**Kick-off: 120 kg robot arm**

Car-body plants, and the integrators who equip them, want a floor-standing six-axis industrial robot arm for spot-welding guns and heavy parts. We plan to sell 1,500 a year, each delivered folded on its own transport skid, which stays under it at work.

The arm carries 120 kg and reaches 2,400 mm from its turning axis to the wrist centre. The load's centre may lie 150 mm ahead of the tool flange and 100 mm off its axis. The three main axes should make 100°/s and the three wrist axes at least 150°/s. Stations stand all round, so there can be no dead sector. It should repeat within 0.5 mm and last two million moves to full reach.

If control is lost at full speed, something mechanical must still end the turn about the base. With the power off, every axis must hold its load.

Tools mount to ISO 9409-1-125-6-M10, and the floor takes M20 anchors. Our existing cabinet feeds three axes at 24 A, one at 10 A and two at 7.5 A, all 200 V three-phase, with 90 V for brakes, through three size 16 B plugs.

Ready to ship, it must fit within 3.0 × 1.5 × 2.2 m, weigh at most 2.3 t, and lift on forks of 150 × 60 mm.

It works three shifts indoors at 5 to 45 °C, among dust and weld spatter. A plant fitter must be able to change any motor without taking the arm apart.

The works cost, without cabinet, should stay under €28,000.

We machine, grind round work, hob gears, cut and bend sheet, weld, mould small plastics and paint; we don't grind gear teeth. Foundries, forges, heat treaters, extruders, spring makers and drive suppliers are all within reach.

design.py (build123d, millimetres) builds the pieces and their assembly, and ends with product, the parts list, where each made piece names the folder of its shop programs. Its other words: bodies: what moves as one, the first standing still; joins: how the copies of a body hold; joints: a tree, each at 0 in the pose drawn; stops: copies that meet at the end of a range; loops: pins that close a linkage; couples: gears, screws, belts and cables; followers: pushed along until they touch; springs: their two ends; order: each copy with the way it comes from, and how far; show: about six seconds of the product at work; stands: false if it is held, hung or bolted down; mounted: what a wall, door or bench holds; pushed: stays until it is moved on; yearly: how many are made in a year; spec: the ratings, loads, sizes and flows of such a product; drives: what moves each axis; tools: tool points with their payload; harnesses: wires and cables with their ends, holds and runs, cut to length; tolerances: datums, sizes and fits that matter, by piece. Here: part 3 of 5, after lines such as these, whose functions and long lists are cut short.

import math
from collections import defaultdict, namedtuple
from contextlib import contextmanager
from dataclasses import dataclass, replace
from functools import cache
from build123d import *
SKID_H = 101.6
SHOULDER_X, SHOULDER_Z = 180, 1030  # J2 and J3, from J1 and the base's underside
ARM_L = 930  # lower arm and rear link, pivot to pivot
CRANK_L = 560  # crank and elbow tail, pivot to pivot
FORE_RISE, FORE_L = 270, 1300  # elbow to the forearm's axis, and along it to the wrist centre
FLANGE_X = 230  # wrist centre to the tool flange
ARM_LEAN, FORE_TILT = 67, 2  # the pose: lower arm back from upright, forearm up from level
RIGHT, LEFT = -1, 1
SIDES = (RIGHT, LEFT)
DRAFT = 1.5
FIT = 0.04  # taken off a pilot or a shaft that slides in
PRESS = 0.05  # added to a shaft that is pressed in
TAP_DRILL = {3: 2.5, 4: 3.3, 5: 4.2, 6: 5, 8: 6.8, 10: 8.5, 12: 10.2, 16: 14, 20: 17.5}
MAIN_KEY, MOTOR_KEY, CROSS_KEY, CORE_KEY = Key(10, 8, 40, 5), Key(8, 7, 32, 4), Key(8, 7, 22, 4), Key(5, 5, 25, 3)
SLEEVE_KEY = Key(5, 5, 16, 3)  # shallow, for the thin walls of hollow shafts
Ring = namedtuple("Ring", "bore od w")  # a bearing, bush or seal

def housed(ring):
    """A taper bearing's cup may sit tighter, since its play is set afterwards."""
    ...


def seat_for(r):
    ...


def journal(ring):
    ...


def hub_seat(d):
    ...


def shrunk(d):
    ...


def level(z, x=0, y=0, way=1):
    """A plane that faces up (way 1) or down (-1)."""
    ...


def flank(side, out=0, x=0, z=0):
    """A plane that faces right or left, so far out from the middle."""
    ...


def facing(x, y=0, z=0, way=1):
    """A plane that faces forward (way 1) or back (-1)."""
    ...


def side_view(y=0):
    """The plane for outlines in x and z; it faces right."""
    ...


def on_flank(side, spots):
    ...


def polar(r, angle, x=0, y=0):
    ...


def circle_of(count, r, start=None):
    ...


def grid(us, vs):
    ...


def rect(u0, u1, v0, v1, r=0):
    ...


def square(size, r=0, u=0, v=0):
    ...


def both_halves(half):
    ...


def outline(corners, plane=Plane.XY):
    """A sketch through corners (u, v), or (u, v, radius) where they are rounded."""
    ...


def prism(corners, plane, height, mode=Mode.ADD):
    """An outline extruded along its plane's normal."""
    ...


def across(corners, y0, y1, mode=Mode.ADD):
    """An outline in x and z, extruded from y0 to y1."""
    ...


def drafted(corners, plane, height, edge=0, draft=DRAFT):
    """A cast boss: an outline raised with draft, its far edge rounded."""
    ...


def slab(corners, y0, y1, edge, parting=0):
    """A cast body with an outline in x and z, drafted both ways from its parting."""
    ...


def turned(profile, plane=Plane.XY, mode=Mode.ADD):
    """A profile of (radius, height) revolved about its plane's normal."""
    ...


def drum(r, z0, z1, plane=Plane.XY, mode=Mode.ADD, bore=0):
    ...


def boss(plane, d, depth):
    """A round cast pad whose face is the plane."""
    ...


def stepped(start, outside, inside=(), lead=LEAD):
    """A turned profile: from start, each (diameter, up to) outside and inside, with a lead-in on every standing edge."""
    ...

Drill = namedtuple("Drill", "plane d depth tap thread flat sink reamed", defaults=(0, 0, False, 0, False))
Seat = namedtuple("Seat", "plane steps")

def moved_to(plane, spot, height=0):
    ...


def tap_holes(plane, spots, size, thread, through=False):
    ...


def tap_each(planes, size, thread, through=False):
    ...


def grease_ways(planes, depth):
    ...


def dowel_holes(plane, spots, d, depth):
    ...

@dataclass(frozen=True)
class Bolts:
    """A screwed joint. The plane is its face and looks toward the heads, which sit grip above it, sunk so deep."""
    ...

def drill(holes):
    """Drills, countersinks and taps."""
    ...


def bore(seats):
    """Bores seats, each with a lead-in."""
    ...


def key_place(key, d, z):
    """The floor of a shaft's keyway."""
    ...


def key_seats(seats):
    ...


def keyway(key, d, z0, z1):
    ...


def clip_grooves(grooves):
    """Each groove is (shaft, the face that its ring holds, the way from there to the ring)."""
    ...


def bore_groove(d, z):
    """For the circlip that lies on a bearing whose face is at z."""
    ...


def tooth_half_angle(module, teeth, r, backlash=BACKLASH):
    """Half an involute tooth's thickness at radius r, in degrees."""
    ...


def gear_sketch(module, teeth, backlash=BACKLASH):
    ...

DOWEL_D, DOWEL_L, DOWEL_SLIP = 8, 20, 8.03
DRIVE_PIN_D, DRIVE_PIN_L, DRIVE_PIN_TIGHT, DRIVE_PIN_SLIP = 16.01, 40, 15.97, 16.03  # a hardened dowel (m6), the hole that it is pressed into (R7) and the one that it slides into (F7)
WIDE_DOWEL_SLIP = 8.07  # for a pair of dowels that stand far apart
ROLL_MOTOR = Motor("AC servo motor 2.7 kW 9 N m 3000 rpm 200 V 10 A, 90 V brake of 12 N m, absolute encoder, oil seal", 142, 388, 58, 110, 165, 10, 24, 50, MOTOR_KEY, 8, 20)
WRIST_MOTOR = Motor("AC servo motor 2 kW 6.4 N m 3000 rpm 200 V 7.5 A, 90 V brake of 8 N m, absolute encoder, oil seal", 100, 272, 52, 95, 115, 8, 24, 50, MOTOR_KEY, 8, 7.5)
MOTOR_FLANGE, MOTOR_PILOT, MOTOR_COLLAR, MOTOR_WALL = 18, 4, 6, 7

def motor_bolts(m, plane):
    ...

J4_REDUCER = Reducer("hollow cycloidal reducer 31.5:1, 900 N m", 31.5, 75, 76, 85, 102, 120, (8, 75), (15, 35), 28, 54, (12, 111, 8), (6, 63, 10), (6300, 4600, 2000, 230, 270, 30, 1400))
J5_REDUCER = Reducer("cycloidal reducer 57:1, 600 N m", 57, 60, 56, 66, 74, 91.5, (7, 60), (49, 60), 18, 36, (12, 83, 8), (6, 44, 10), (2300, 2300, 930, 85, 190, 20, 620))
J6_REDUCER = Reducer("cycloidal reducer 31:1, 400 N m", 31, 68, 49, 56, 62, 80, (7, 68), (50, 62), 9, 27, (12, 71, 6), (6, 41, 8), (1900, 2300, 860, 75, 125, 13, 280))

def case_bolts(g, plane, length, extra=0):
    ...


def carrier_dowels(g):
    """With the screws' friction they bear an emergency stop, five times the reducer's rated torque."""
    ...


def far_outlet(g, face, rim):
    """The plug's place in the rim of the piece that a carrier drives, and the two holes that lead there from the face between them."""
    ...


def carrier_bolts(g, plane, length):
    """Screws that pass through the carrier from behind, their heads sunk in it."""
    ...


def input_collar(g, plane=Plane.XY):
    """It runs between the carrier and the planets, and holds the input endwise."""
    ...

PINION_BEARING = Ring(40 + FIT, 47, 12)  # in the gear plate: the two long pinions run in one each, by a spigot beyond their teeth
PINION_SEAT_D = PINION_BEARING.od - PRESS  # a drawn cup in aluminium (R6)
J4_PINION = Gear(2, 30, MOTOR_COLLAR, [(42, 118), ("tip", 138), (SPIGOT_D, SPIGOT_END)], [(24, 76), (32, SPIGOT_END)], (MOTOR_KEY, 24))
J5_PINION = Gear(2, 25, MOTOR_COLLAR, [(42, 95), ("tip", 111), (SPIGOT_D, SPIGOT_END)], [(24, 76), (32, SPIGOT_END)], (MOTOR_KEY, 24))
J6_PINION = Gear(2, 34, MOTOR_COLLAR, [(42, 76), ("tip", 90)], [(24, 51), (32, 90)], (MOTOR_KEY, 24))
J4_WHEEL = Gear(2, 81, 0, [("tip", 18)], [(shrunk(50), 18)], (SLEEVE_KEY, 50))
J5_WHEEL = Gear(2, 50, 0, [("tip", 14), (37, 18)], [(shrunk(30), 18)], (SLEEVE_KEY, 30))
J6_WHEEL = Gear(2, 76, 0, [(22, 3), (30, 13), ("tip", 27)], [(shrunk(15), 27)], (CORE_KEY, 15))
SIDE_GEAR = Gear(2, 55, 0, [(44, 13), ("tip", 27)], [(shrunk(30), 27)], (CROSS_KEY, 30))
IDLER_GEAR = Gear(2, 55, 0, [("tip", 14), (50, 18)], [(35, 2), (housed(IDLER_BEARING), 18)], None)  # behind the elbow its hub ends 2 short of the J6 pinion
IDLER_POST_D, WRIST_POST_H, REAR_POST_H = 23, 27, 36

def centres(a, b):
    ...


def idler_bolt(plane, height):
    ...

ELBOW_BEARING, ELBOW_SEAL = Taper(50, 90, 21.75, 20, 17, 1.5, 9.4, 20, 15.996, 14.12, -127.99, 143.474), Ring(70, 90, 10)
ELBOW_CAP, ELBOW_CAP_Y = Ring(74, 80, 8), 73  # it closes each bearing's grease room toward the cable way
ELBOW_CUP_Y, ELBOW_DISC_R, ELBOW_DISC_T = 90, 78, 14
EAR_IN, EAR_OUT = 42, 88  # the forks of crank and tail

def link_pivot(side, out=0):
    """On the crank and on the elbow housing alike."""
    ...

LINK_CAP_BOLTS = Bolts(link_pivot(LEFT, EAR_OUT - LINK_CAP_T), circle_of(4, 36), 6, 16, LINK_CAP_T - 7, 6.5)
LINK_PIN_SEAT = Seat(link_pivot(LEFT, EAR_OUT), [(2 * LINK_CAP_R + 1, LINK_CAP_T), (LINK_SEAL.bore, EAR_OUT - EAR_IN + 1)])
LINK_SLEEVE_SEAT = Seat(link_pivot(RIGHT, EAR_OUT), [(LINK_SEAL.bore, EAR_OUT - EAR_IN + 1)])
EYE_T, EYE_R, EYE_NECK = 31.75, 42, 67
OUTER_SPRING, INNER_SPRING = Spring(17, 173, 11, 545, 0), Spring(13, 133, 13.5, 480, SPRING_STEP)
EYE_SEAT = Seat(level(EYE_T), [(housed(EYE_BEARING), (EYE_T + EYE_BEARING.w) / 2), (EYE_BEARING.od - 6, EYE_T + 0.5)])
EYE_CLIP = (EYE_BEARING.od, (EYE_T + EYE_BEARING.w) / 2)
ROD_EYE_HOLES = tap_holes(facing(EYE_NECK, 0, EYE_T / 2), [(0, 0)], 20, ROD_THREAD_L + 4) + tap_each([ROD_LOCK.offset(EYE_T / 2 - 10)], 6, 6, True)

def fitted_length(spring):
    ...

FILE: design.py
@cache
def make_rod_eye():
    with BuildPart() as eye:
        prism(both_halves([(-EYE_R, EYE_R, EYE_R - 1), (32, EYE_R, 40), (EYE_NECK, 20)]), Plane.XY, EYE_T)
        bore([EYE_SEAT])
        bore_groove(*EYE_CLIP)
        drill(ROD_EYE_HOLES)
    return eye.part


def coil_spring(spring):
    with BuildPart() as coil:
        drum(spring.outer / 2, 0, fitted_length(spring), bore=spring.outer - 2 * spring.wire)
    return coil.part


@cache
def make_outer_spring():
    return coil_spring(OUTER_SPRING)


@cache
def make_inner_spring():
    return coil_spring(INNER_SPRING)


# ================================================================ elbow housing
# From the elbow: x along the forearm, z up.
ELBOW_HALF, ELBOW_WALL, TAIL_END, TAIL_DECK = 124, 14, -612, 42
BARREL_R, BARREL_X = 140, (-60, 150)
ELBOW_SIDE = [(136, FORE_RISE, 12), (136, 140, 60), (84, 40, 80), (84, -92, 78), (-92, -52, 80), (-263, -28, 80), (-422, -78, 60), (TAIL_END, -80, 12), (TAIL_END, 82, 12),
              (-504, 82, 12), (-502, 54, 3), (-254, 152, 20), (-54, 156, 22), (-54, FORE_RISE, 12)]
TAIL_EAR = [(-560, -72, 10), (-670, -72, 76), (-670, 62, 10), (-560, 62, 10)]
BARREL_PADS, BARREL_PAD_Y = [rect(-20, 8, 180, 342, 13), rect(108, 136, 180, 342, 13), rect(22, 94, 205, 318, 8)], 144
TAIL_PADS = [rect(-381, -357, 15, 101, 11.5), rect(-268, -244, 20, 104, 11.5), square(24, 11.5, -483, 26), rect(-217, 52, 98, 142, 6), rect(-122, -100, -20, 42, 6), rect(62, 84, 112, 156, 4)]
TAIL_PAD_SPOTS, TAIL_PAD_Y = [(-369, 89), (-369, 27), (-256, 92), (-256, 32), (-483, 26), (-111, 30), (-111, -8), (73, 144), (73, 124)], ELBOW_HALF + 3
TOP_RIB_X, TOP_RIB_Z = (-6, 116), 426
FOREARM_BEARING, FOREARM_SEAL, FOREARM_BEARING_X = Ring(200, 250, 24), Ring(210, 250, 15), 100
J4_X = 25  # the face of the J4 reducer's carrier
J4_SEAT_X, J4_BACK = J4_X - J4_REDUCER.flange_z[1], J4_X - J4_REDUCER.length
TAIL_COVER, TAIL_COVER_T = rect(TAIL_END + 4, -507, -77, 79, 4), 6.35
TAIL_COVER_BOLTS = Bolts(flank(RIGHT, ELBOW_HALF), [(-592, 60), (-592, -60)], 6, 20, TAIL_COVER_T, countersunk=True)
TAIL_PLUGS = Bolts(facing(TAIL_END, -92, way=-1), [(0, -56), (0, 8)], 12, 16, 0)  # they close the threads for a cable bracket
TAIL_CLIP = Plane((-290, -52, TAIL_DECK - ELBOW_WALL), (0, -1, 0), (0, 0, -1))
TAIL_WINDOW = rect(-448, -352, -38, 22, 22)
BARREL_NIPPLE = level(FORE_RISE + BARREL_R + 2, 55)  # its grease passes through the J4 reducer, between the forearm seal and the two input seals, to a plug in the gear plate
ELBOW_NIPPLES = [facing(85, s * (ELBOW_CUP_Y - 4.5)) for s in SIDES]  # they feed between cap and cup; spent grease leaves under the seals' lips, which face out


def fore(x, way=1):
    """A plane on the forearm's axis."""
    return facing(x, 0, FORE_RISE, way)


J4_CASE_BOLTS = case_bolts(J4_REDUCER, fore(J4_SEAT_X), 35)
J4_CARRIER_BOLTS = carrier_bolts(J4_REDUCER, fore(J4_X, -1), 85)
# The reducer holds the forearm endwise, so the forearm bearing's outer ring slides in its seat (H6), clear of the shoulder.
# Both seats are bored in one set-up, and the reducer's pilot (H5) keeps it within 0.01 of the bearing's axis.
BARREL_SLIDE, BARREL_FLOAT = 0.015, 1
BARREL_SEAT = Seat(fore(BARREL_X[1]), [(FOREARM_BEARING.od + BARREL_SLIDE, BARREL_X[1] - FOREARM_BEARING_X + BARREL_FLOAT)])
J4_CASE_SEAT = Seat(fore(J4_SEAT_X + 6), [(2 * J4_REDUCER.flange + 1, 6), (2 * J4_REDUCER.case - FIT / 2, 33)])
ELBOW_SEATS = {s: Seat(flank(s, ELBOW_HALF), [(housed(ELBOW_BEARING), ELBOW_HALF - ELBOW_CUP_Y), (ELBOW_CAP.od, ELBOW_HALF - ELBOW_CAP_Y), (ELBOW_CAP.bore, ELBOW_HALF - ELBOW_CAP_Y + 5)]) for s in SIDES}
ELBOW_HOLES = (J4_CASE_BOLTS.tapped() + LINK_CAP_BOLTS.tapped() + TAIL_COVER_BOLTS.tapped() + TAIL_PLUGS.tapped()
               + tap_each([TAIL_CLIP], 6, ELBOW_WALL, True) + grease_ways([BARREL_NIPPLE], 25) + grease_ways(ELBOW_NIPPLES, 46)
               + tap_holes(flank(RIGHT, TAIL_PAD_Y), TAIL_PAD_SPOTS, 8, 10) + tap_holes(level(TOP_RIB_Z), grid(TOP_RIB_X, (-58, 58)), 10, 18)
               + [h for s in SIDES for h in tap_holes(flank(s, BARREL_PAD_Y), on_flank(s, grid((-6, 122), (194, 328))), 10, 15)])


@cache
def elbow_skin():
    with BuildPart() as skin:
        add(slab(ELBOW_SIDE, -ELBOW_HALF, ELBOW_HALF, 6))
        turned([(0, BARREL_X[0]), (BARREL_R, BARREL_X[0], 6), (BARREL_R, BARREL_X[1], 8), (0, BARREL_X[1])], fore(0))
        add(drafted(TAIL_EAR, side_view(EAR_IN), EAR_IN - EAR_OUT, 4))
        for side in SIDES:
            add([drafted(pad, side_view(side * 105), side * (105 - BARREL_PAD_Y), 2, 2) for pad in BARREL_PADS])
        for plane in (BARREL_NIPPLE, *ELBOW_NIPPLES, *TAIL_PLUGS.heads()):
            boss(plane, 22, 10)
        for x in TOP_RIB_X:
            add(slab([(x - 24, 372, 8), (x + 24, 372, 8), (x + 14, TOP_RIB_Z, 7), (x - 14, TOP_RIB_Z, 7)], -76, 76, 4))
        add([drafted(pad, side_view(1 - ELBOW_HALF), TAIL_PAD_Y + 1 - ELBOW_HALF, 1, 15) for pad in TAIL_PADS])
    return skin.part


@cache
def elbow_room():
    inside, under = ELBOW_HALF - ELBOW_WALL, TAIL_DECK - ELBOW_WALL
    with BuildPart() as room:
        prism([(-20, -inside), (-20, inside), (-405, inside, 40), (-500, EAR_IN), (-500, -inside, 15)], level(under), -150)  # the tail is open below
        across([(-46, -122), (36, -122), (36, -52, 10), (66, -24, 30), (66, 45, 60), (118, 145, 20), (118, 190), (-46, 190)], -inside, inside)
        drum(BARREL_R - 1, -70, 160, fore(0), Mode.SUBTRACT)
        for side in SIDES:
            drum(60, ELBOW_CAP_Y - 4, 130, flank(side), Mode.SUBTRACT)
            across(rect(40, 80, -12, 12), side * ELBOW_CAP_Y, side * 130, Mode.SUBTRACT)  # round the grease way
        prism(rect(-64, 64, -122, 76, 16), facing(-30), 190)  # front window
        across(rect(-720, -494, -122, 120), -EAR_IN, EAR_IN)  # the link's slot
        prism([(BARREL_X[0], -inside, 5), (BARREL_X[0], 150), (-535, 150), (-535, -EAR_IN), (-498, -EAR_IN), (-498, -inside)], level(TAIL_DECK), 140)  # the motors' bay
        across(rect(-720, -530, 55, 120), 0, 150)
        prism([(-400, 150), (-410, ELBOW_HALF + 1), (-490, EAR_OUT, 30), (-720, EAR_OUT), (-720, 150)], level(-122), 242)
        across(TAIL_WINDOW, 40, 150)
        drum(42, EAR_OUT, 150, link_pivot(RIGHT))
        drum(J4_REDUCER.case + 10, -100, -35, fore(0))
        drum(J4_REDUCER.flange + 2, J4_SEAT_X + 3, BARREL_X[1], fore(0))
    return room.part


def make_elbow_housing():
    with BuildPart() as housing:
        add(elbow_skin())
        add(elbow_room(), mode=Mode.SUBTRACT)
        bore([BARREL_SEAT, J4_CASE_SEAT, *ELBOW_SEATS.values(), LINK_PIN_SEAT, LINK_SLEEVE_SEAT])
        drill(ELBOW_HOLES)
    return housing.part


TAIL_COVER_HOLES = TAIL_COVER_BOLTS.on(Plane.XY).clear()


def make_tail_cover():
    with BuildPart() as cover:
        prism(TAIL_COVER, Plane.XY, TAIL_COVER_T)
        drill(TAIL_COVER_HOLES)
    return cover.part


# ================================================================ wrist gearbox behind the elbow
# On the forearm's axis: z forward from the elbow, x to the left
CASE_FACE, CASE_ROOM, CASE_BACK, MOTOR_FACE = -105, -173, -185, -245
GEAR_PLATE_R, GEAR_PLATE_T, CASE_FLANGE_T = 134, 16, 19
J4_WAY, J5_WAY, J6_WAY = 251.5, 298.5, 327  # from the axis to each motor

REAR_IDLER_AT = polar(centres(J5_WHEEL, IDLER_GEAR), J5_WAY)
WRIST_MOTORS = {"J4": (ROLL_MOTOR, polar(centres(J4_WHEEL, J4_PINION), J4_WAY)), "J5": (WRIST_MOTOR, polar(centres(IDLER_GEAR, J5_PINION), J5_WAY, *REAR_IDLER_AT)),
                "J6": (WRIST_MOTOR, polar(centres(J6_WHEEL, J6_PINION), J6_WAY))}
J4_WHEEL_Z, J5_WHEEL_Z, J6_WHEEL_Z = -126, -149, -182
J5_REAR_BEARING, J6_REAR_BEARING = Ring(30, 42, 7), Ring(15, 35, 11)
CASE_OUTLINE = [(-130, 130, 128), (96, 130, 130), (172, -10, 60), (172, -222, 20), (26, -222, 14), (4, -200, 10), (-108, -200, 24), (-108, -90, 30), (-130, -50, 60)]
CASE_BOLTS = Bolts(level(CASE_FACE, way=-1), [(x, -y) for x, y in (polar(119, 75), polar(119, 110), polar(119, 145), polar(119, 180), (-70, -190), (-5, -190), (160, -190), (162, -70), polar(125, 35))], 8, 30, CASE_FLANGE_T - 2, 4)
CASE_DOWELS = [polar(119, 128), (-38, -190)]
GEAR_PLATE_BOLTS = Bolts(level(J4_BACK, way=-1), circle_of(8, 93.5, 39), 8, 60, J4_BACK - CASE_FACE - 9, 9)
INPUT_SEAL, CORE_SEAL = Ring(2 * J4_REDUCER.input, 72, 8), Ring(17, 23, 3)  # they keep the gears' grease from the J4 reducer's, and from the J5 tube
REAR_POST_Z = J5_WHEEL_Z + 12 + REAR_POST_H
REAR_POST = level(REAR_POST_Z, *REAR_IDLER_AT, way=-1)
CASE_NIPPLE, CASE_OUTLET = level(CASE_BACK, 20, 55, way=-1), level(CASE_BACK, -58, 0, way=-1)
GEAR_PLATE_FRONT_SEAT = Seat(level(J4_BACK + 6), [(seat_for(J4_REDUCER.case), 6), (2 * J4_REDUCER.room, 8)])
PINION_SEATS = [Seat(level(CASE_FACE, *WRIST_MOTORS[axis][1], way=-1), [(PINION_SEAT_D, PINION_BEARING.w + 1)]) for axis in ("J4", "J5")]
J4_OUTLET_WAY, J4_OUTLET_Z, J4_OUTLET_R = 28, -72, (J4_REDUCER.room - 4, GEAR_PLATE_R - 5)
J4_OUTLET = Plane((*polar(J4_OUTLET_R[1], J4_OUTLET_WAY), J4_OUTLET_Z), (0, 0, 1), (*polar(1, J4_OUTLET_WAY), 0))
J4_OUTLET_HOLES = grease_ways([J4_OUTLET], J4_OUTLET_R[1] - J4_OUTLET_R[0]) + [Drill(level(J4_BACK - 2, *polar(J4_OUTLET_R[0], J4_OUTLET_WAY)), 6, J4_BACK - J4_OUTLET_Z + 1)]
GEAR_PLATE_REAR_SEATS = [Seat(level(CASE_FACE, way=-1), [(INPUT_SEAL.od, INPUT_SEAL.w), (62, 22)]), Seat(REAR_POST.offset(REAR_POST_Z - CASE_FACE), [(IDLER_POST_D, REAR_POST_Z - CASE_FACE)])]
GEAR_PLATE_HOLES = (GEAR_PLATE_BOLTS.clear() + CASE_BOLTS.tapped(GEAR_PLATE_T) + idler_bolt(REAR_POST, REAR_POST_H).tapped()
                    + [h for x, y in CASE_DOWELS for h in dowel_holes(level(CASE_FACE, x, y, -1), [(0, 0)], DOWEL_D, 11)])
CASE_MOTOR_SEATS = [Seat(level(MOTOR_FACE, *at, way=-1), [(m.pilot, MOTOR_PILOT + 2)]) for m, at in WRIST_MOTORS.values()]
# The rear bearing holds the J6 drive shaft endwise at any temperature: each of its rings lies between a shoulder and a circlip. A cap closes the hole through which the shaft's goes on.
J6_BEARING_Z, CASE_BOSS_END, CASE_CAP = J6_WHEEL_Z - J6_REAR_BEARING.w, CASE_BACK - 21, Ring(26, 30, 6)
CASE_BEARING_SEAT, CASE_CLIP = Seat(level(CASE_ROOM), [(housed(J6_REAR_BEARING), CASE_ROOM - J6_BEARING_Z)]), (J6_REAR_BEARING.od, J6_WHEEL_Z)
CASE_CAP_SEAT = Seat(level(CASE_BOSS_END, way=-1), [(CASE_CAP.od, J6_BEARING_Z - CASE_BOSS_END + 1)])
GEAR_CASE_HOLES = (CASE_BOLTS.clear() + dowel_holes(level(CASE_FACE), CASE_DOWELS, WIDE_DOWEL_SLIP, 12) + tap_each([CASE_NIPPLE, CASE_OUTLET], 6, 12, True)
                   + [h for m, at in WRIST_MOTORS.values() for h in motor_bolts(m, level(MOTOR_FACE, *at, way=-1)).tapped()])


@cache
def gear_plate_skin():
    front = CASE_FACE + GEAR_PLATE_T
    with BuildPart() as skin:
        add(drafted(CASE_OUTLINE, level(CASE_FACE), GEAR_PLATE_T, 3))
        turned([(82, front - 1), (GEAR_PLATE_R - 5, front - 8), (GEAR_PLATE_R - 6, BARREL_X[0] - 2, 4), (J4_REDUCER.case + 8, BARREL_X[0] - 2), (J4_REDUCER.case + 7, J4_BACK + 6), (84, J4_BACK + 6)])
        for seat in PINION_SEATS:
            boss(level(front + 6, seat.plane.origin.X, seat.plane.origin.Y), PINION_BEARING.od + 16, 8)
    return skin.part


def make_gear_plate():
    with BuildPart() as plate:
        add(gear_plate_skin())
        bore([GEAR_PLATE_FRONT_SEAT, *GEAR_PLATE_REAR_SEATS, *PINION_SEATS])
        drill(GEAR_PLATE_HOLES + J4_OUTLET_HOLES)
    return plate.part


@cache
def gear_case_skin():
    with BuildPart() as skin:
        add(drafted(CASE_OUTLINE, level(CASE_FACE), -CASE_FLANGE_T, 3))
        turned([(0, CASE_FACE - 2), (110, CASE_FACE - 2), (108, -152, 8), (96, -156, 4), (94, CASE_BACK, 14), (34, CASE_BACK, 4), (32, CASE_BOSS_END, 4), (0, CASE_BOSS_END)])
        for m, at in WRIST_MOTORS.values():
            add(drafted(square(max(m.flats + 3, m.pilot + 21), 14, *at), level(CASE_FACE - 2), MOTOR_FACE - CASE_FACE + 2, 0, 1.05))
        add(drafted(rect(10, 60, -172, -40, 8), level(CASE_FACE - 2), MOTOR_FACE - CASE_FACE + 2, 0, 1.05))  # web between the motors' bosses
        for way in (92, 128, 162):  # ribs between the screws
            add(drafted(rect(90, 126, -11, 11, 8), Plane((0, 0, CASE_FACE - 2), (*polar(1, way), 0), (0, 0, 1)), -42, 4, 3))
    return skin.part


@cache
def gear_case_room():
    with BuildPart() as room:
        turned([(0, CASE_FACE + 30), (90, CASE_FACE + 30), (88, -140), (83, -146), (82, CASE_ROOM, 3), (0, CASE_ROOM)])
        drum(62, -166, CASE_FACE + 30, level(0, *REAR_IDLER_AT))
        for m, at in WRIST_MOTORS.values():
            drum(m.pilot / 2 - 4, MOTOR_FACE - 30, CASE_FACE + 30, level(0, *at))
    return room.part


def make_gear_case():
    with BuildPart() as case:
        add(gear_case_skin())
        add(gear_case_room(), mode=Mode.SUBTRACT)
        bore([*CASE_MOTOR_SEATS, CASE_BEARING_SEAT, CASE_CAP_SEAT])
        bore_groove(*CASE_CLIP)
        drill(GEAR_CASE_HOLES)
    return case.part


J4_INPUT_END, J4_INPUT_NOSE = J5_WHEEL_Z + 15, J4_X + 14  # its nose runs in a second input seal, which keeps the reducer's grease out of the hollow forearm
J4_INPUT_KEY, J4_INPUT_CLIP = (SLEEVE_KEY, 50, J4_WHEEL_Z + 9), (50, J4_WHEEL_Z, -1)
# The bearing in its rear end holds the J5 drive tube endwise: the outer ring lies between a shoulder and a snap ring BR42
J5_BEARING_Z, SNAP_RING, SNAP_GROOVE_W = J5_WHEEL_Z + J5_WHEEL.outside[-1][1], Ring(38.6, 43.2, 1.5), 1.6
J4_CASE_HOLES = J4_CASE_BOLTS.on(level(J4_REDUCER.flange_z[1], way=-1)).clear() + GEAR_PLATE_BOLTS.on(level(J4_REDUCER.length)).tapped()


def make_j4_reducer_input():
    r, nose = J4_REDUCER.input, J4_INPUT_NOSE
    with BuildPart() as sleeve:
        turned(stepped(J4_INPUT_END, [(hub_seat(50), J4_WHEEL_Z + 18), (2 * r, nose)], [(housed(J5_REAR_BEARING), J5_BEARING_Z + J5_REAR_BEARING.w), (39, nose)], 0.3))
        drum(SNAP_RING.od / 2, J5_BEARING_Z - SNAP_GROOVE_W, J5_BEARING_Z, mode=Mode.SUBTRACT)
        turned([(0, nose - 10), (19, nose - 10), (25, nose), (0, nose)], mode=Mode.SUBTRACT)  # a funnel for the J5 tube
        turned([(r, nose - 4), (r, nose), (r - 1.5, nose)], mode=Mode.SUBTRACT)  # a lead-in for the seal's lip
        input_collar(J4_REDUCER, level(J4_X, way=-1))
        key_seats([J4_INPUT_KEY])
        clip_grooves([J4_INPUT_CLIP])
    return sleeve.part


# ================================================================ forearm
FORE_R, FORE_WALL, WRIST_JOINT, NECK, NECK_CORNER = 107, 11, 850, 218, 46
FORE_FLARE = (730, 815)  # where the tube turns into the square
FORE_PADS = [(215, 330), (380, 560), (590, 760)]  # along the left side
WRIST_PILOT_D, WRIST_PILOT_H, WRIST_PILOT_PLAY = 160, 5, 0.2
WRIST_BOLTS = Bolts(level(WRIST_JOINT, way=-1), [polar(119, corner + a) for corner in range(45, 360, 90) for a in (-6, 6)], 10, 50, 28, 90)
SEAT_GROOVE = (NECK + 1, WRIST_JOINT - WRIST_BOLTS.grip - 6, WRIST_JOINT - WRIST_BOLTS.grip)  # turned, to seat the screws' heads
WRIST_DOWELS = circle_of(2, 95)
FOREARM_HOLES = (replace(WRIST_BOLTS, sunk=0).clear() + J4_CARRIER_BOLTS.on(level(J4_X, way=-1)).tapped()
                 + dowel_holes(level(J4_X, way=-1), carrier_dowels(J4_REDUCER), DOWEL_D, 11) + dowel_holes(level(WRIST_JOINT), WRIST_DOWELS, DOWEL_D, 11)
                 + tap_holes(facing(FORE_R + 5), [(y, z) for z0, z1 in FORE_PADS[1:] for y, z in grid((-38, 38), (z0 + 16, z1 - 16))], 8, 12))
SLEEVE_BORE, SLEEVE_SHRINK, SLEEVE_Z = 188, 0.09, (FOREARM_BEARING_X - 2, BARREL_X[1] + 6)  # a hardened steel sleeve carries the bearing and the seal's lip
# It is ground under size by what it swells when shrunk on, and so ends at 200.014 (k5). The race grows 0.03 at most, or 0.05 when 30 K warmer, of a C3 clearance of 0.063 or more.
SLEEVE_SWELL = 0.04
SLEEVE_JOURNAL = round(journal(FOREARM_BEARING) - SLEEVE_SWELL, 2)
FORE_JOURNAL = [(SLEEVE_BORE - 4, SLEEVE_Z[0]), (SLEEVE_BORE + SLEEVE_SHRINK, SLEEVE_Z[1])]
STEADY_BEARING, STEADY_Z = Ring(45, 75, 16), WRIST_JOINT - 26  # it holds the drive shafts' couplings on the axis, ready for the wrist
STEADY_CLIP = (STEADY_BEARING.od, STEADY_Z + STEADY_BEARING.w)
STEADY_SEAT = Seat(level(WRIST_JOINT + WRIST_PILOT_H), [(140, WRIST_PILOT_H + 2), (housed(STEADY_BEARING), WRIST_JOINT + WRIST_PILOT_H - STEADY_Z)])


@cache
def forearm_skin():
    with BuildPart() as skin:
        turned(stepped(J4_X - 5, [*FORE_JOURNAL, (2 * FORE_R, WRIST_JOINT), (WRIST_PILOT_D - WRIST_PILOT_PLAY, WRIST_JOINT + WRIST_PILOT_H)]))
        loft([outline(square(2 * FORE_R - 10, FORE_R - 8), level(FORE_FLARE[0])), outline(square(NECK, NECK_CORNER), level(FORE_FLARE[1]))], ruled=True)
        prism(square(NECK, NECK_CORNER), level(FORE_FLARE[1]), WRIST_JOINT - FORE_FLARE[1])
        add([drafted(rect(-54, 54, z0, z1, 12), facing(FORE_R - 20), 25, 2, 6) for z0, z1 in FORE_PADS])
    return skin.part


@cache
def forearm_room():
    r, rear, mouth, hub = FORE_R - FORE_WALL, INPUT_SEAL.od / 2 - 3, STEADY_BEARING.od / 2 - 3, STEADY_Z - 5
    with BuildPart() as room:
        turned([(0, -40), (rear, -40), (rear, J4_X + 32, 5), (78, J4_X + 32, 10), (80, 160), (r, 200), (r, WRIST_JOINT - 22, 12), (62, WRIST_JOINT - 22, 10), (50, hub, 5), (mouth, hub),
                (mouth, WRIST_JOINT + 70), (0, WRIST_JOINT + 70)])
        for corner in range(45, 360, 90):  # a scallop for each pair of screws
            prism(rect(108, 150, -23, 23, 10), Plane((0, 0, SEAT_GROOVE[2] - 3), (*polar(1, corner), 0), (0, 0, -1)), WRIST_BOLTS.sunk)
    return room.part


FORE_CARRIER_SEAT = Seat(level(J4_X - 5, way=-1), [(seat_for(J4_REDUCER.carrier), 5)])
FORE_SEAL_SEAT = Seat(level(J4_X, way=-1), [(INPUT_SEAL.od, INPUT_SEAL.w + 1)])


def make_forearm():
    with BuildPart() as forearm:
        add(forearm_skin())
        add(forearm_room(), mode=Mode.SUBTRACT)
        drum(NECK, *SEAT_GROOVE[1:], mode=Mode.SUBTRACT, bore=SEAT_GROOVE[0])
        bore([FORE_CARRIER_SEAT, FORE_SEAL_SEAT, STEADY_SEAT])
        bore_groove(*STEADY_CLIP)
        drill(FOREARM_HOLES)
    return forearm.part


def make_forearm_sleeve():
    with BuildPart() as sleeve:
        turned(stepped(SLEEVE_Z[0], [(SLEEVE_JOURNAL, FOREARM_BEARING_X + FOREARM_BEARING.w), (FOREARM_SEAL.bore, SLEEVE_Z[1])], [(SLEEVE_BORE, SLEEVE_Z[1])], 1))
    return sleeve.part


# ================================================================ wrist drive shafts
# The mitre gears' cones meet MITRE_X behind the wrist centre. Short shafts and cartridges are measured outward from such a point.
MITRE_X = -2 * centres(SIDE_GEAR, IDLER_GEAR)
MITRE_Z = FORE_L + MITRE_X
Mitre = namedtuple("Mitre", "module teeth face front heel back hub bore key")  # the hub reaches from heel to back
BIG_MITRE, SMALL_MITRE = Mitre(2.5, 36, 12, 36, 52, 53, 56, 40, SLEEVE_KEY), Mitre(2.5, 20, 9, 17, 31, 44, 28, 15, CORE_KEY)
SHAFT_BEARING, NEEDLE_BEARING, THRUST_WASHER = Ring(30, 55, 13), Ring(15 + FIT, 21, 12), Ring(15.2, 26, 1)
THRUST_BEARING = Ring(15 + FIT, 28, 4)  # it takes the thrust of the J6 stub's mitre gear; the washer at the stub's far end only keeps it in
CARTRIDGE_D, CARTRIDGE_NOSE, CARTRIDGE_FLANGE_D, CARTRIDGE_FLANGE_T = 100, 63, 130, 12
SHIM_T = 0.46  # under each cartridge's flange; the gauge is picked at assembly and sets the mitre gears' backlash
SIDE_GEAR_Y, INPUT_END = 111, 222  # the outer ends of the side cartridges and of the input cartridge
SIDE_NOSE = 60  # the side cartridges' inner end; the one on the J5 axis carries the tilt housing's bearing and seal
FLANGE_SEAT_Y = SIDE_GEAR_Y - CARTRIDGE_FLANGE_T
SIDE_GEAR_OUT = SIDE_GEAR_Y + SIDE_GEAR.outside[-1][1]
SIDE_KEY, SIDE_CLIP, SIDE_SHAFT_END = (CROSS_KEY, 30, (SIDE_GEAR_Y + SIDE_GEAR_OUT) / 2), (30, SIDE_GEAR_OUT, 1), SIDE_GEAR_OUT + 5
J5_STUB_END, J6_STUB_END = 254, 285
# The stub shafts slide into their couplings on greased involute splines, which take up the forearm's tolerance and its growth when warm.
Spline = namedtuple("Spline", "teeth start end")
SPLINE_MODULE, SPLINE_PLAY, SPLINE_NECK = 0.5, 0.03, 6  # the neck is the hob's run-out
J5_SPLINE, J6_SPLINE = Spline(58, J5_STUB_END - 22, J5_STUB_END), Spline(28, J6_STUB_END - 20, J6_STUB_END)
COUPLING_BEARING = Ring(25 + FIT, 32, 16)  # the J6 coupling runs in the J5 coupling
TUBE_SHAFT_D, TUBE_SHAFT_BORE, CORE_SHAFT_D = 34.925, 20.637, 17.462
Shaft = namedtuple("Shaft", "start outside inside keys clips spline", defaults=((), (), None))


def mitre_key(m):
    return (m.key, m.bore, (m.front + m.back) / 2)


def mitre_clip(m):
    return (m.bore, m.front, -1)


def spline_d(spline, height):
    """The diameter so many modules above the pitch circle."""
    return round(SPLINE_MODULE * (spline.teeth + 2 * height), 2)


BIG_MITRE_STEPS = [(hub_seat(BIG_MITRE.bore), BIG_MITRE.back), (46, CARTRIDGE_NOSE - 3)]
CROSS_SHAFT_STEPS = [(36, CARTRIDGE_NOSE), (journal(SHAFT_BEARING), SIDE_SHAFT_END)]
SMALL_MITRE_SEAT = (hub_seat(SMALL_MITRE.bore), SMALL_MITRE.back)
THRUST_FACE = SMALL_MITRE.back + THRUST_BEARING.w + 0.1  # in the J5 stub shaft's nose
J5_CROSS_SHAFT = Shaft(BIG_MITRE.front - 4, BIG_MITRE_STEPS + CROSS_SHAFT_STEPS, (), [mitre_key(BIG_MITRE), SIDE_KEY], [mitre_clip(BIG_MITRE), SIDE_CLIP])
J6_CROSS_SHAFT = Shaft(SMALL_MITRE.front - 3, [SMALL_MITRE_SEAT, (24, BIG_MITRE.back), *CROSS_SHAFT_STEPS], (), [mitre_key(SMALL_MITRE), SIDE_KEY], [mitre_clip(SMALL_MITRE), SIDE_CLIP])
J5_STUB = Shaft(BIG_MITRE.front - 4, [*BIG_MITRE_STEPS, (36, CARTRIDGE_NOSE), (journal(SHAFT_BEARING), J5_SPLINE.start), (spline_d(J5_SPLINE, 0.8), J5_STUB_END)],
                [(SMALL_MITRE.hub + 1, THRUST_FACE), (housed(NEEDLE_BEARING), THRUST_FACE + 13), (17, J5_STUB_END - 13), (housed(NEEDLE_BEARING), J5_STUB_END)],
                [mitre_key(BIG_MITRE)], [mitre_clip(BIG_MITRE), (30, INPUT_END, 1)], J5_SPLINE)
J6_STUB = Shaft(SMALL_MITRE.front - 3, [SMALL_MITRE_SEAT, (15, J6_SPLINE.start), (spline_d(J6_SPLINE, 0.8), J6_STUB_END)], (), [mitre_key(SMALL_MITRE)],
                [mitre_clip(SMALL_MITRE), (15, J5_STUB_END + 1.1, 1)], J6_SPLINE)
J5_COUPLING = Shaft(INPUT_END + 5, [(STEADY_BEARING.bore - FIT / 2, 344)], [(spline_d(J5_SPLINE, -1), 272), (shrunk(COUPLING_BEARING.od), 314), (shrunk(34), 344)], spline=J5_SPLINE)
J6_COUPLING = Shaft(J6_SPLINE.start - 1, [(25, 312)], [(spline_d(J6_SPLINE, -1), J6_STUB_END + 2), (shrunk(17), 312)], spline=J6_SPLINE)
J5_TUBE_SHOULDER, J6_SHAFT_SHOULDER = (MITRE_Z - sleeve.outside[-1][1] for sleeve in (J5_COUPLING, J6_COUPLING))
J5_TUBE_END, J5_TUBE_NOSE, J6_HUB_L = J5_WHEEL_Z - 4, J5_TUBE_SHOULDER + 29, J6_WHEEL.outside[-1][1]
J5_DRIVE_TUBE = Shaft(J5_TUBE_END, [(journal(J5_REAR_BEARING), J5_WHEEL_Z + 18 + J5_REAR_BEARING.w), (TUBE_SHAFT_D, J5_TUBE_SHOULDER), (hub_seat(34), J5_TUBE_NOSE)],
                      [(CORE_SEAL.od - PRESS, J5_TUBE_END + CORE_SEAL.w), (TUBE_SHAFT_BORE, J5_TUBE_NOSE)], [(SLEEVE_KEY, 30, J5_WHEEL_Z + 9)], [(30, J5_WHEEL_Z, -1)])
J6_DRIVE_SHAFT = Shaft(J6_BEARING_Z - 3, [(journal(J6_REAR_BEARING), J6_WHEEL_Z + J6_HUB_L), (CORE_SEAL.bore, J5_TUBE_END + 7), (CORE_SHAFT_D, J6_SHAFT_SHOULDER),
                                          (hub_seat(17), J6_SHAFT_SHOULDER + 24)], (), [(CORE_KEY, 15, J6_WHEEL_Z + J6_HUB_L / 2)], [(15, J6_BEARING_Z, -1)])


def shaft_blank(s):
    """A shaft before its spline is cut."""
    with BuildPart() as shaft:
        turned(stepped(s.start, s.outside, s.inside))
        key_seats(s.keys)
        clip_grooves(s.clips)
        if s.spline:
            drum(spline_d(s.spline, 2) / 2, s.spline.start - SPLINE_NECK, s.spline.start, mode=Mode.SUBTRACT, bore=spline_d(s.spline, -1.5))
    return shaft.part


def keyed_shaft(s):
    with BuildPart() as shaft:
        add(shaft_blank(s))
        if s.spline:
            with BuildSketch(level(s.spline.start)):
                Circle(spline_d(s.spline, 2) / 2)
                add(gear_sketch(SPLINE_MODULE, s.spline.teeth, SPLINE_PLAY), mode=Mode.SUBTRACT)
            extrude(amount=s.spline.end - s.spline.start, mode=Mode.SUBTRACT)
    return shaft.part


def make_j5_cross_shaft():
    return keyed_shaft(J5_CROSS_SHAFT)


@cache
def make_j6_cross_shaft():
    return keyed_shaft(J6_CROSS_SHAFT)


def make_j5_stub_shaft():
    return keyed_shaft(J5_STUB)


def make_j6_stub_shaft():
    return keyed_shaft(J6_STUB)


def make_j5_drive_tube():
    return keyed_shaft(J5_DRIVE_TUBE)


def make_j6_drive_shaft():
    return keyed_shaft(J6_DRIVE_SHAFT)


def spline_bore(spline):
    """The outline that the broach leaves."""
    side = [(r, tooth_half_angle(SPLINE_MODULE, spline.teeth, r, 0)) for r in (spline_d(spline, height) / 2 for height in (-0.8, -0.3, 0.3, 1))]
    return [polar(r, 360 * k / spline.teeth + way * a) for k in range(spline.teeth) for way in (-1, 1) for r, a in side[::-way]]


def coupling(s):
    with BuildPart() as sleeve:
        turned(stepped(s.start, s.outside, s.inside))
        prism(spline_bore(s.spline), level(s.start), s.inside[0][1] - s.start, Mode.SUBTRACT)
    return sleeve.part


def make_j5_coupling():
    return coupling(J5_COUPLING)


def make_j6_coupling():
    return coupling(J6_COUPLING)


def cartridge_bolts(plane):
    return Bolts(plane, circle_of(4, 57.5), 6, 25, CARTRIDGE_FLANGE_T)


def cartridge_holes(end):
    return cartridge_bolts(level(end - CARTRIDGE_FLANGE_T)).clear()


def cartridge(nose, end, waist=()):
    with BuildPart() as sleeve:
        turned(stepped(nose, [*waist, (CARTRIDGE_D - FIT / 2, end - CARTRIDGE_FLANGE_T + SHIM_T), (CARTRIDGE_FLANGE_D, end)],
                       [(housed(SHAFT_BEARING), CARTRIDGE_NOSE + SHAFT_BEARING.w), (49, end - SHAFT_BEARING.w), (housed(SHAFT_BEARING), end)]))
        drill(cartridge_holes(end))
    return sleeve.part


@cache
def make_cartridge_shim():
    with BuildPart() as shim:
        drum(CARTRIDGE_FLANGE_D / 2, 0, SHIM_T, bore=CARTRIDGE_D + 1)
        drill(cartridge_holes(CARTRIDGE_FLANGE_T))
    return shim.part


@cache
def make_side_cartridge():
    return cartridge(SIDE_NOSE, SIDE_GEAR_Y)


def make_input_cartridge():
    return cartridge(CARTRIDGE_NOSE, INPUT_END, [(72, INPUT_END - 36)])


@cache
def make_mitre_gear(m):
    """A straight mitre gear whose cones meet at the origin."""
    r = m.module * m.teeth / 2
    cone, lean = r * math.sqrt(2), math.sqrt(0.5)
    toe = 1 - m.face / cone

    def on_cone(height, f=1.0):
        return f * (r + height * lean), f * (r - height * lean)

    def gap(f):
        flanks = []
        for way in (-1, 1):
            flanks.append([])
            for height in (-1.25 * m.module, 0, 1.2 * m.module):
                along, aside = polar(cone + height, 90 * m.module / cone - tooth_half_angle(m.module, 2 * cone / m.module, cone + height))
                x, z = on_cone(along - cone, f)
                flanks[-1].append((x, way * f * aside, z))
        a, b = flanks
        return Face(Wire([Edge.make_three_point_arc(*a), Edge.make_line(a[2], b[2]), Edge.make_three_point_arc(*b[::-1]), Edge.make_line(b[0], a[0])]))

    heel, nose = on_cone(-2 * m.module), on_cone(-2 * m.module, toe)
    with BuildPart() as gear:
        turned([(shrunk(m.bore) / 2, m.front), (m.bore / 2 + 4, m.front), (m.bore / 2 + 6, nose[1]), nose, on_cone(m.module, toe), on_cone(m.module), heel, (heel[0] - 3, m.heel),
                (m.hub / 2, m.heel), (m.hub / 2, m.back), (shrunk(m.bore) / 2, m.back)])
        keyway(m.key, m.bore, m.front, m.back)
        cutter = loft([gap(toe - 0.05), gap(1.05)], ruled=True, mode=Mode.PRIVATE)
        with PolarLocations(0, m.teeth, 180 / m.teeth):
            add(cutter, mode=Mode.SUBTRACT)
    return gear.part


# ================================================================ wrist fork
# From the wrist centre: x along the forearm, z up.
FORK_BACK, FORK_IN, FORK_OUT, COVER_T, COVER_EDGE = WRIST_JOINT - FORE_L, 85, 149, 7.94, 5
FORK_SIDE = {RIGHT: both_halves([(-392, 0, 300), (-378, 90, 30), (-190, 146, 120), (152, 146, 118)]), LEFT: both_halves([(-405, 94, 24), (96, 94, 92)])}
FORK_POCKET = {RIGHT: both_halves([(-358, 72, 30), (-250, 117, 100), (120, 122, 110)]), LEFT: both_halves([(-380, 72, 20), (73, 72, 70)])}
FORK_NECK = [(FORK_BACK, NECK / 2, NECK / 2, NECK_CORNER), (FORK_BACK + 36, NECK / 2, NECK / 2, NECK_CORNER), (-350, 118, 103, 40), (-140, 120, 103, 40)]  # x, half width, half height, corner
FORK_GAP = both_halves([(-150, 48, 30), (-212, 106), (-212, 175), (190, 175)])
COVER_SPOTS = {RIGHT: both_halves([(-368, 78), (-195, 133), (-60, 135), (60, 131), (136, 50)]), LEFT: both_halves([(-392, 70), (-270, 83), (-140, 83), (-10, 83), (72, 44)])}
COVER_BOLTS = {s: Bolts(flank(s, FORK_OUT), on_flank(s, COVER_SPOTS[s]), 6, 20, COVER_T, countersunk=True) for s in SIDES}
COVER_NIPPLES, COVER_OUTLETS = {RIGHT: [(25, 84), (-322, 0)], LEFT: [(0, 45)]}, {RIGHT: [(25, -84), (-239, -27)], LEFT: [(-322, 0)]}
NECK_PAD = rect(-420, -398, -52, 52, 10)
NECK_PLUG = Bolts(flank(RIGHT, NECK / 2), [(FORK_BACK + 14, 0)], 8, 20, 0)  # it closes the thread for a cable bracket
CHAMBER_NIPPLE, CHAMBER_OUTLET = level(FORK_NECK[-1][2], -250), level(-FORK_NECK[-1][2], -290, way=-1)  # above and below the mitre gears
J5_Y = FLANGE_SEAT_Y - J5_REDUCER.flange_z[0]  # the face of the J5 reducer's carrier
J5_CASE_BOLTS = case_bolts(J5_REDUCER, flank(RIGHT, FLANGE_SEAT_Y), 25)
J5_CARRIER_BOLTS = carrier_bolts(J5_REDUCER, flank(RIGHT, J5_Y), 65)
SIDE_CARTRIDGES = [flank(RIGHT, 0, MITRE_X), flank(LEFT, 0, MITRE_X), flank(LEFT)]
INPUT_AXIS = facing(MITRE_X, way=-1)
FORK_POSTS = {s: flank(s, FLANGE_SEAT_Y, MITRE_X / 2) for s in SIDES}
POST_SEATS = {s: Seat(FORK_POSTS[s].offset(CARTRIDGE_FLANGE_T), [(IDLER_POST_D, CARTRIDGE_FLANGE_T)]) for s in SIDES}
CARTRIDGE_SEATS = [Seat(p.offset(SIDE_GEAR_Y), [(CARTRIDGE_FLANGE_D + 2, CARTRIDGE_FLANGE_T), (CARTRIDGE_D, SIDE_GEAR_Y - FORK_IN + 3)]) for p in SIDE_CARTRIDGES]
FORK_SEATS = {RIGHT: [CARTRIDGE_SEATS[0], Seat(flank(RIGHT, SIDE_GEAR_Y), [(2 * J5_REDUCER.flange + 2, CARTRIDGE_FLANGE_T), (seat_for(J5_REDUCER.case), SIDE_GEAR_Y - FORK_IN + 1)]),
                      POST_SEATS[RIGHT]],
              LEFT: [*CARTRIDGE_SEATS[1:], POST_SEATS[LEFT]]}
FORK_BACK_SEAT = Seat(facing(FORK_BACK, way=-1), [(WRIST_PILOT_D, WRIST_PILOT_H + 1), (CARTRIDGE_FLANGE_D + 2, MITRE_X - INPUT_END + CARTRIDGE_FLANGE_T - FORK_BACK), (CARTRIDGE_D, 42)])
INPUT_CARTRIDGE_BOLTS = cartridge_bolts(INPUT_AXIS.offset(INPUT_END - CARTRIDGE_FLANGE_T))
FORK_WEB = FLANGE_SEAT_Y - FORK_IN
FORK_HOLES = (WRIST_BOLTS.on(facing(FORK_BACK, way=-1)).tapped() + INPUT_CARTRIDGE_BOLTS.tapped() + J5_CASE_BOLTS.tapped(FORK_WEB)
              + [h for post in FORK_POSTS.values() for h in idler_bolt(post, WRIST_POST_H).tapped(FORK_WEB)]
              + [h for p in SIDE_CARTRIDGES for h in cartridge_bolts(p.offset(FLANGE_SEAT_Y)).tapped(FORK_WEB + 2)] + COVER_BOLTS[RIGHT].tapped() + COVER_BOLTS[LEFT].tapped()
              + tap_holes(flank(RIGHT, 120), [(-409, -38), (-409, 38)], 8, 12) + NECK_PLUG.tapped() + tap_each([CHAMBER_NIPPLE, CHAMBER_OUTLET], 6, 15, True)
              + dowel_holes(FORK_BACK_SEAT.plane, WRIST_DOWELS, DOWEL_SLIP, 11))


@cache
def fork_skin():
    with BuildPart() as skin:
        loft([outline(rect(-w, w, -h, h, r), facing(x)) for x, w, h, r in FORK_NECK], ruled=True)
        for side in SIDES:
            cheek = drafted(FORK_SIDE[side], side_view(side * FORK_OUT), side * (FORK_OUT - FORK_IN), 10, -DRAFT)
            add(cheek)
        add(drafted(NECK_PAD, side_view(-100), 20, 2, 5))
    return skin.part


@cache
def fork_room():
    with BuildPart() as room:
        across(both_halves([(FORK_BACK + 40, 88, 15), (-222, 88, 15), (-163, 40, 20)]), 2 - FORK_IN, FORK_IN - 2)  # the mitre gears' chamber
        across(FORK_GAP, -FORK_IN, FORK_IN)
        for side in SIDES:
            across(FORK_POCKET[side], side * SIDE_GEAR_Y, side * (FORK_OUT + 30))
    return room.part


def make_wrist_fork():
    with BuildPart() as fork:
        add(fork_skin())
        add(fork_room(), mode=Mode.SUBTRACT)
        bore([*FORK_SEATS[RIGHT], *FORK_SEATS[LEFT], FORK_BACK_SEAT])
        drill(FORK_HOLES)
    return fork.part


def cover_holes(side):
    return COVER_BOLTS[side].on(Plane.XY).clear() + tap_holes(level(COVER_T), COVER_NIPPLES[side] + COVER_OUTLETS[side], 6, COVER_T, True)


def wrist_cover(side):
    with BuildPart() as cover:
        prism(FORK_SIDE[side], Plane.XY, COVER_T)
        fillet(cover.edges().group_by(Axis.Z)[-1], COVER_EDGE)
        drill(cover_holes(side))
    return cover.part


def make_right_wrist_cover():
    return wrist_cover(RIGHT)


def make_left_wrist_cover():
    return wrist_cover(LEFT)


def make_j5_reducer_input():
    with BuildPart() as sun:
        add(keyed_shaft(Shaft(J5_Y + 8, [(2 * J5_REDUCER.input, SIDE_GEAR_Y), (hub_seat(30), SIDE_SHAFT_END)], (), [SIDE_KEY], [SIDE_CLIP])))
        input_collar(J5_REDUCER, level(J5_Y))
    return sun.part


# ================================================================ tilt housing and tool flange
TILT_R, TILT_Y, COLLAR_R, COLLAR_X = 73, (-J5_Y - 5, 81), 82, (82, 103)
TILT_BEARING, TILT_SEAL = Ring(CARTRIDGE_D, 125, 13), Ring(CARTRIDGE_D - FIT / 2, 125, 8)  # the seal lies outside the bearing and closes the J6 grease room
TILT_SEAT_DEPTH = TILT_SEAL.w + TILT_BEARING.w
MITRE_BEARING, MITRE_BEARING_X = Ring(17, 62, 17), 50  # close behind the last mitre gear, which passes through its seat
J6_X = COLLAR_X[1] + J6_REDUCER.flange_z[1]  # the face of the J6 reducer's carrier
TOOL_D, TOOL_T, TOOL_NECK_D, TOOL_PILOT, TOOL_CIRCLE = 160, 28, 112, (80, 8), 125  # ISO 9409-1-125-6-M10
J6_CASE_BOLTS = case_bolts(J6_REDUCER, facing(COLLAR_X[1]), 25)
TOOL_BORE = 25
TOOL_BOLTS = Bolts(facing(J6_X), circle_of(6, 28), 10, 60, FLANGE_X - J6_X - TOOL_PILOT[1] - 11, 11)  # their heads lie under the floor of the centring recess
TILT_SEATS = {"right": Seat(flank(RIGHT, -TILT_Y[0]), [(seat_for(J5_REDUCER.carrier), 5)]),
              "left": Seat(flank(LEFT, TILT_Y[1]), [(housed(TILT_BEARING), TILT_SEAT_DEPTH), (117, TILT_SEAT_DEPTH + 2)]),
              "front": Seat(facing(COLLAR_X[1]), [(seat_for(J6_REDUCER.case), 8), (housed(MITRE_BEARING), COLLAR_X[1] - MITRE_BEARING_X)])}
TILT_NIPPLE = facing(-58, 15, way=-1)  # its grease passes the mitre gears and the J6 reducer, to a plug in the tool flange's neck
TILT_GREASE_WAY = Drill(facing(COLLAR_X[1] - 8, 40), TAP_DRILL[8], 52)  # past the mitre bearing
J5_OUTLET, J5_OUTLET_HOLES = far_outlet(J5_REDUCER, J5_CARRIER_BOLTS.plane, TILT_R - 4)  # its grease comes from the right cover
J6_OUTLET, J6_OUTLET_HOLES = far_outlet(J6_REDUCER, level(0, way=-1), TOOL_NECK_D / 2)
TILT_HOLES = (J5_CARRIER_BOLTS.tapped() + dowel_holes(J5_CARRIER_BOLTS.plane, carrier_dowels(J5_REDUCER), DOWEL_D, 11) + J6_CASE_BOLTS.tapped() + tap_each([TILT_NIPPLE], 6, 12, True)
              + [TILT_GREASE_WAY, *J5_OUTLET_HOLES])
TOOL_FACE = FLANGE_X - J6_X
TOOL_HOLES = (TOOL_BOLTS.on(Plane.XY).clear() + tap_holes(level(TOOL_FACE), circle_of(6, TOOL_CIRCLE / 2, 0), 10, 18) + dowel_holes(level(TOOL_FACE), [polar(TOOL_CIRCLE / 2, 90)], 10, 12)
              + dowel_holes(level(0, way=-1), carrier_dowels(J6_REDUCER), DOWEL_D, 11) + J6_OUTLET_HOLES)


@cache
def tilt_skin():
    y0, y1 = TILT_Y
    with BuildPart() as skin:
        turned([(0, y0), (TILT_R - 4, y0, 3), (TILT_R - 4, y0 + 24, 4), (58, y0 + 32, 4), (58, 38, 4), (TILT_R, 50, 4), (TILT_R, y1, 3), (0, y1)], flank(LEFT))
        turned([(0, 20), (44, 20), (48, COLLAR_X[0] - 10, 8), (COLLAR_R, COLLAR_X[0] + 2, 3), (COLLAR_R, COLLAR_X[1]), (0, COLLAR_X[1])], facing(0))
        for root, tip in ((-40, -8), (62, 8)):  # ribs in a V
            add([drafted([(0, root - 12, 6), (88, tip - 12, 6), (88, tip + 12, 6), (0, root + 12, 6)], Plane.XY, way * 66, 3) for way in (-1, 1)])
        add([drafted(rect(-20, 58, -2, 20, 5), Plane.XY, way * 62, 2) for way in (-1, 1)])  # and one down its middle
    return skin.part


@cache
def tilt_room():
    with BuildPart() as room:
        turned([(0, -30), (34, -30, 3), (36, -18), (46, -12), (46, 52), (55, 58), (55, 120), (0, 120)], flank(LEFT))
        drum(MITRE_BEARING.od / 2 - 3, 0, 140, facing(0))
    return room.part

def make_tilt_housing():
    with BuildPart() as housing:
        add(tilt_skin())
        add(tilt_room(), mode=Mode.SUBTRACT)
        bore(TILT_SEATS.values())
        drill(TILT_HOLES)
    return housing.part


def make_j6_reducer_input():
    with BuildPart() as sun:
        steps = [SMALL_MITRE_SEAT, (journal(MITRE_BEARING), MITRE_BEARING_X + MITRE_BEARING.w), (23, J6_X - J6_REDUCER.length - 2), (2 * J6_REDUCER.input, J6_X - 8)]
        add(keyed_shaft(Shaft(SMALL_MITRE.front - 3, steps, (), [mitre_key(SMALL_MITRE)], [mitre_clip(SMALL_MITRE)])))
        input_collar(J6_REDUCER, level(J6_X, way=-1))
    return sun.part


def make_tool_flange():
    with BuildPart() as flange:
        turned(stepped(-5, [(TOOL_NECK_D, TOOL_FACE - TOOL_T), (TOOL_D, TOOL_FACE)], [(seat_for(J6_REDUCER.carrier), 0), (TOOL_BORE, TOOL_FACE - TOOL_PILOT[1]), (TOOL_PILOT[0], TOOL_FACE)], 1))
        drill(TOOL_HOLES)
    return flange.part


# ================================================================ where the links stand
ROBOT = Pos(0, 0, SKID_H)
SHOULDER = ROBOT * Pos(SHOULDER_X, 0, SHOULDER_Z)
ARM, CRANK = SHOULDER * Rot(0, -ARM_LEAN, 0), SHOULDER * Rot(0, -FORE_TILT, 0)
ELBOW = ARM * Pos(0, 0, ARM_L) * Rot(0, ARM_LEAN - FORE_TILT, 0)
LINK = CRANK * Pos(-CRANK_L, 0, 0) * Rot(0, FORE_TILT - ARM_LEAN, 0)
FORE, WRIST = ELBOW * fore(0).location, ELBOW * Pos(FORE_L, 0, FORE_RISE)
TOOL = WRIST * facing(J6_X).location
X, Y, Z = Vector(1, 0, 0), Vector(0, 1, 0), Vector(0, 0, 1)
HAND = {RIGHT: "right", LEFT: "left"}


def on(frame, plane=Plane.XY, height=0, spin=0, over=False):
    """A place on a plane of a link: so high above it, spun about its normal, or turned over."""
    return frame * plane.location * Pos(0, 0, height) * Rot(0, 0, spin) * Rot(180 * over, 0, 0)


def up(at, height=0, spin=0, over=False):
    return on(at, Plane.XY, height, spin, over)


def point(frame, *spot):
    return [round(v, 4) for v in (frame * Pos(*spot or (0, 0, 0))).position]


def heading(frame, way=Z):
    return [round(v, 6) for v in (frame * Pos(way)).position - frame.position]


def in_mesh(spin, way, gear, other):
    """The spin that puts the other gear, which lies that way, in mesh."""
    return way + 180 + 180 / other.teeth - (spin - way) * gear.teeth / other.teeth


# ================================================================ the build sheet
PLACES, BODIES, JOINS, JOINTS, COUPLES, ORDER = defaultdict(list), defaultdict(list, base=[]), [], [], [], []
SCREWS, BENCHES = {}, [ORDER]


def copy_of(name, body, at):
    PLACES[name].append(at)
    BODIES[body].append(f"{name}-{len(PLACES[name])}")
    return BODIES[body][-1]


def step(copies, frame, *moves):
    """Puts copies in; the moves lead from their place outward."""
    if len(moves) > 1:
        BENCHES[-1].append({"put": copies, "path": [heading(frame, move) for move in moves]})
    else:
        BENCHES[-1].append({"put": copies} | ({"from": heading(frame, moves[0].normalized()), "travel": round(moves[0].length)} if moves else {}))


def put(name, body, places, *moves, **joins):
    """Puts a piece at one place or several, and joins it: press="Base-1"."""
    several = isinstance(places, list)
    copies = [copy_of(name, body, at) for at in (places if several else [places])]
    step(copies, places[0] if several else places, *moves)
    JOINS.extend([copy, other, how] for how, others in joins.items() for other in ([others] if isinstance(others, str) else others) for copy in copies)
    return copies if several else copies[0]


@contextmanager
def bench(name, frame, *moves):
    """What is put inside is built aside, then goes in as one."""
    BENCHES.append([])
    yield
    steps = BENCHES.pop()
    BENCHES[-1].append({"group": name, "steps": steps})
    step(["@" + name], frame, *moves)


def screw_down(bolts, body, frame, *aside, outward=0):
    """aside: further moves on the screws' way; outward: each comes in from so far outside the pattern."""
    size = f"M{bolts.size}x{bolts.length}"
    name = ("Countersunk screw " if bolts.countersunk else "Screw ") + size
    SCREWS[name] = {"bought": ("ISO10642 " if bolts.countersunk else "ISO4762 ") + size, "finish": "blackened steel"}
    heads, free = [on(frame, head) for head in bolts.heads()], Z * (bolts.length + bolts.sunk + 4)
    if outward:
        return [put(name, body, head, free, Vector(spot).normalized() * outward) for head, spot in zip(heads, bolts.spots)]
    return put(name, body, heads, free, *aside)


def one_screw(size, length, body, at):
    return screw_down(Bolts(Plane.XY, [(0, 0)], size, length, 0), body, at)


def set_screw(size, length, body, tip):
    SCREWS[f"Set screw M{size}x{length}"] = {"bought": f"ISO4026 M{size}x{length}", "finish": "blackened steel"}
    put(f"Set screw M{size}x{length}", body, up(tip, length), Z * (length + 10))


def grease_fittings(body, frame, nipples, outlets=()):
    for plane in outlets:
        put("Grease plug", body, on(frame, plane, -0.2), Z * 12)
    for plane in nipples:
        put("Grease nipple", body, on(frame, plane), Z * 12)


def dowels(body, frame, plane, spots, host):
    put("Dowel", body, [on(frame, moved_to(plane, spot, -DOWEL_L / 2)) for spot in spots], Z * 20, press=host)


def drive_pins(body, frame, plane, spots, host, depth=DRIVE_PIN_L / 2):
    put("Drive pin", body, [on(frame, moved_to(plane, spot, -depth)) for spot in spots], Z * DRIVE_PIN_L, press=host)


def bearing(name, at, move, outer_body, inner_body, housing=None, rings=("outer ring", "inner ring")):
    """Returns the inner ring. The outer one is pressed into its housing, or floats if none is named."""
    pair = [copy_of(f"{name} {ring}", body, at) for ring, body in zip(rings, (outer_body, inner_body))]
    step(pair, at, move)
    if housing:
        JOINS.append([pair[0], housing, "press"])
    return pair[1]


def taper_bearing(name, at, outer_body, inner_body, housing):
    return bearing(name, at, Z * 50, outer_body, inner_body, housing, ("cup", "cone"))


def fit_key(seat, body, at, *moves):
    key = seat[0]
    put(f"Key {key.w}x{key.h}x{key.length}", body, on(at, key_place(*seat)), *(moves or [Z * (key.h + 2)]))


def fit_circlip(groove, body, at, travel=20):
    d, z, way = groove
    put(f"Circlip {d}", body, up(at, z, over=way < 0), Z * travel)


def fit_bore_clip(groove, body, at):
    put(f"Bore circlip {groove[0]}", body, up(at, groove[1]), Z * 12)


def hinge(name, carrier, body, at, **more):
    JOINTS.append({"name": name, "type": "hinge", "on": carrier, "moves": body, "at": point(at), "axis": heading(at), **more})


def spindle(body, carrier, at, drive, ratio, follower, driver, **more):
    """A shaft that turns in its carrier, geared to another joint."""
    hinge(body, carrier, body, at)
    COUPLES.append({"follows": body, "drive": drive, "ratio": ratio, "between": [follower, driver], **more})
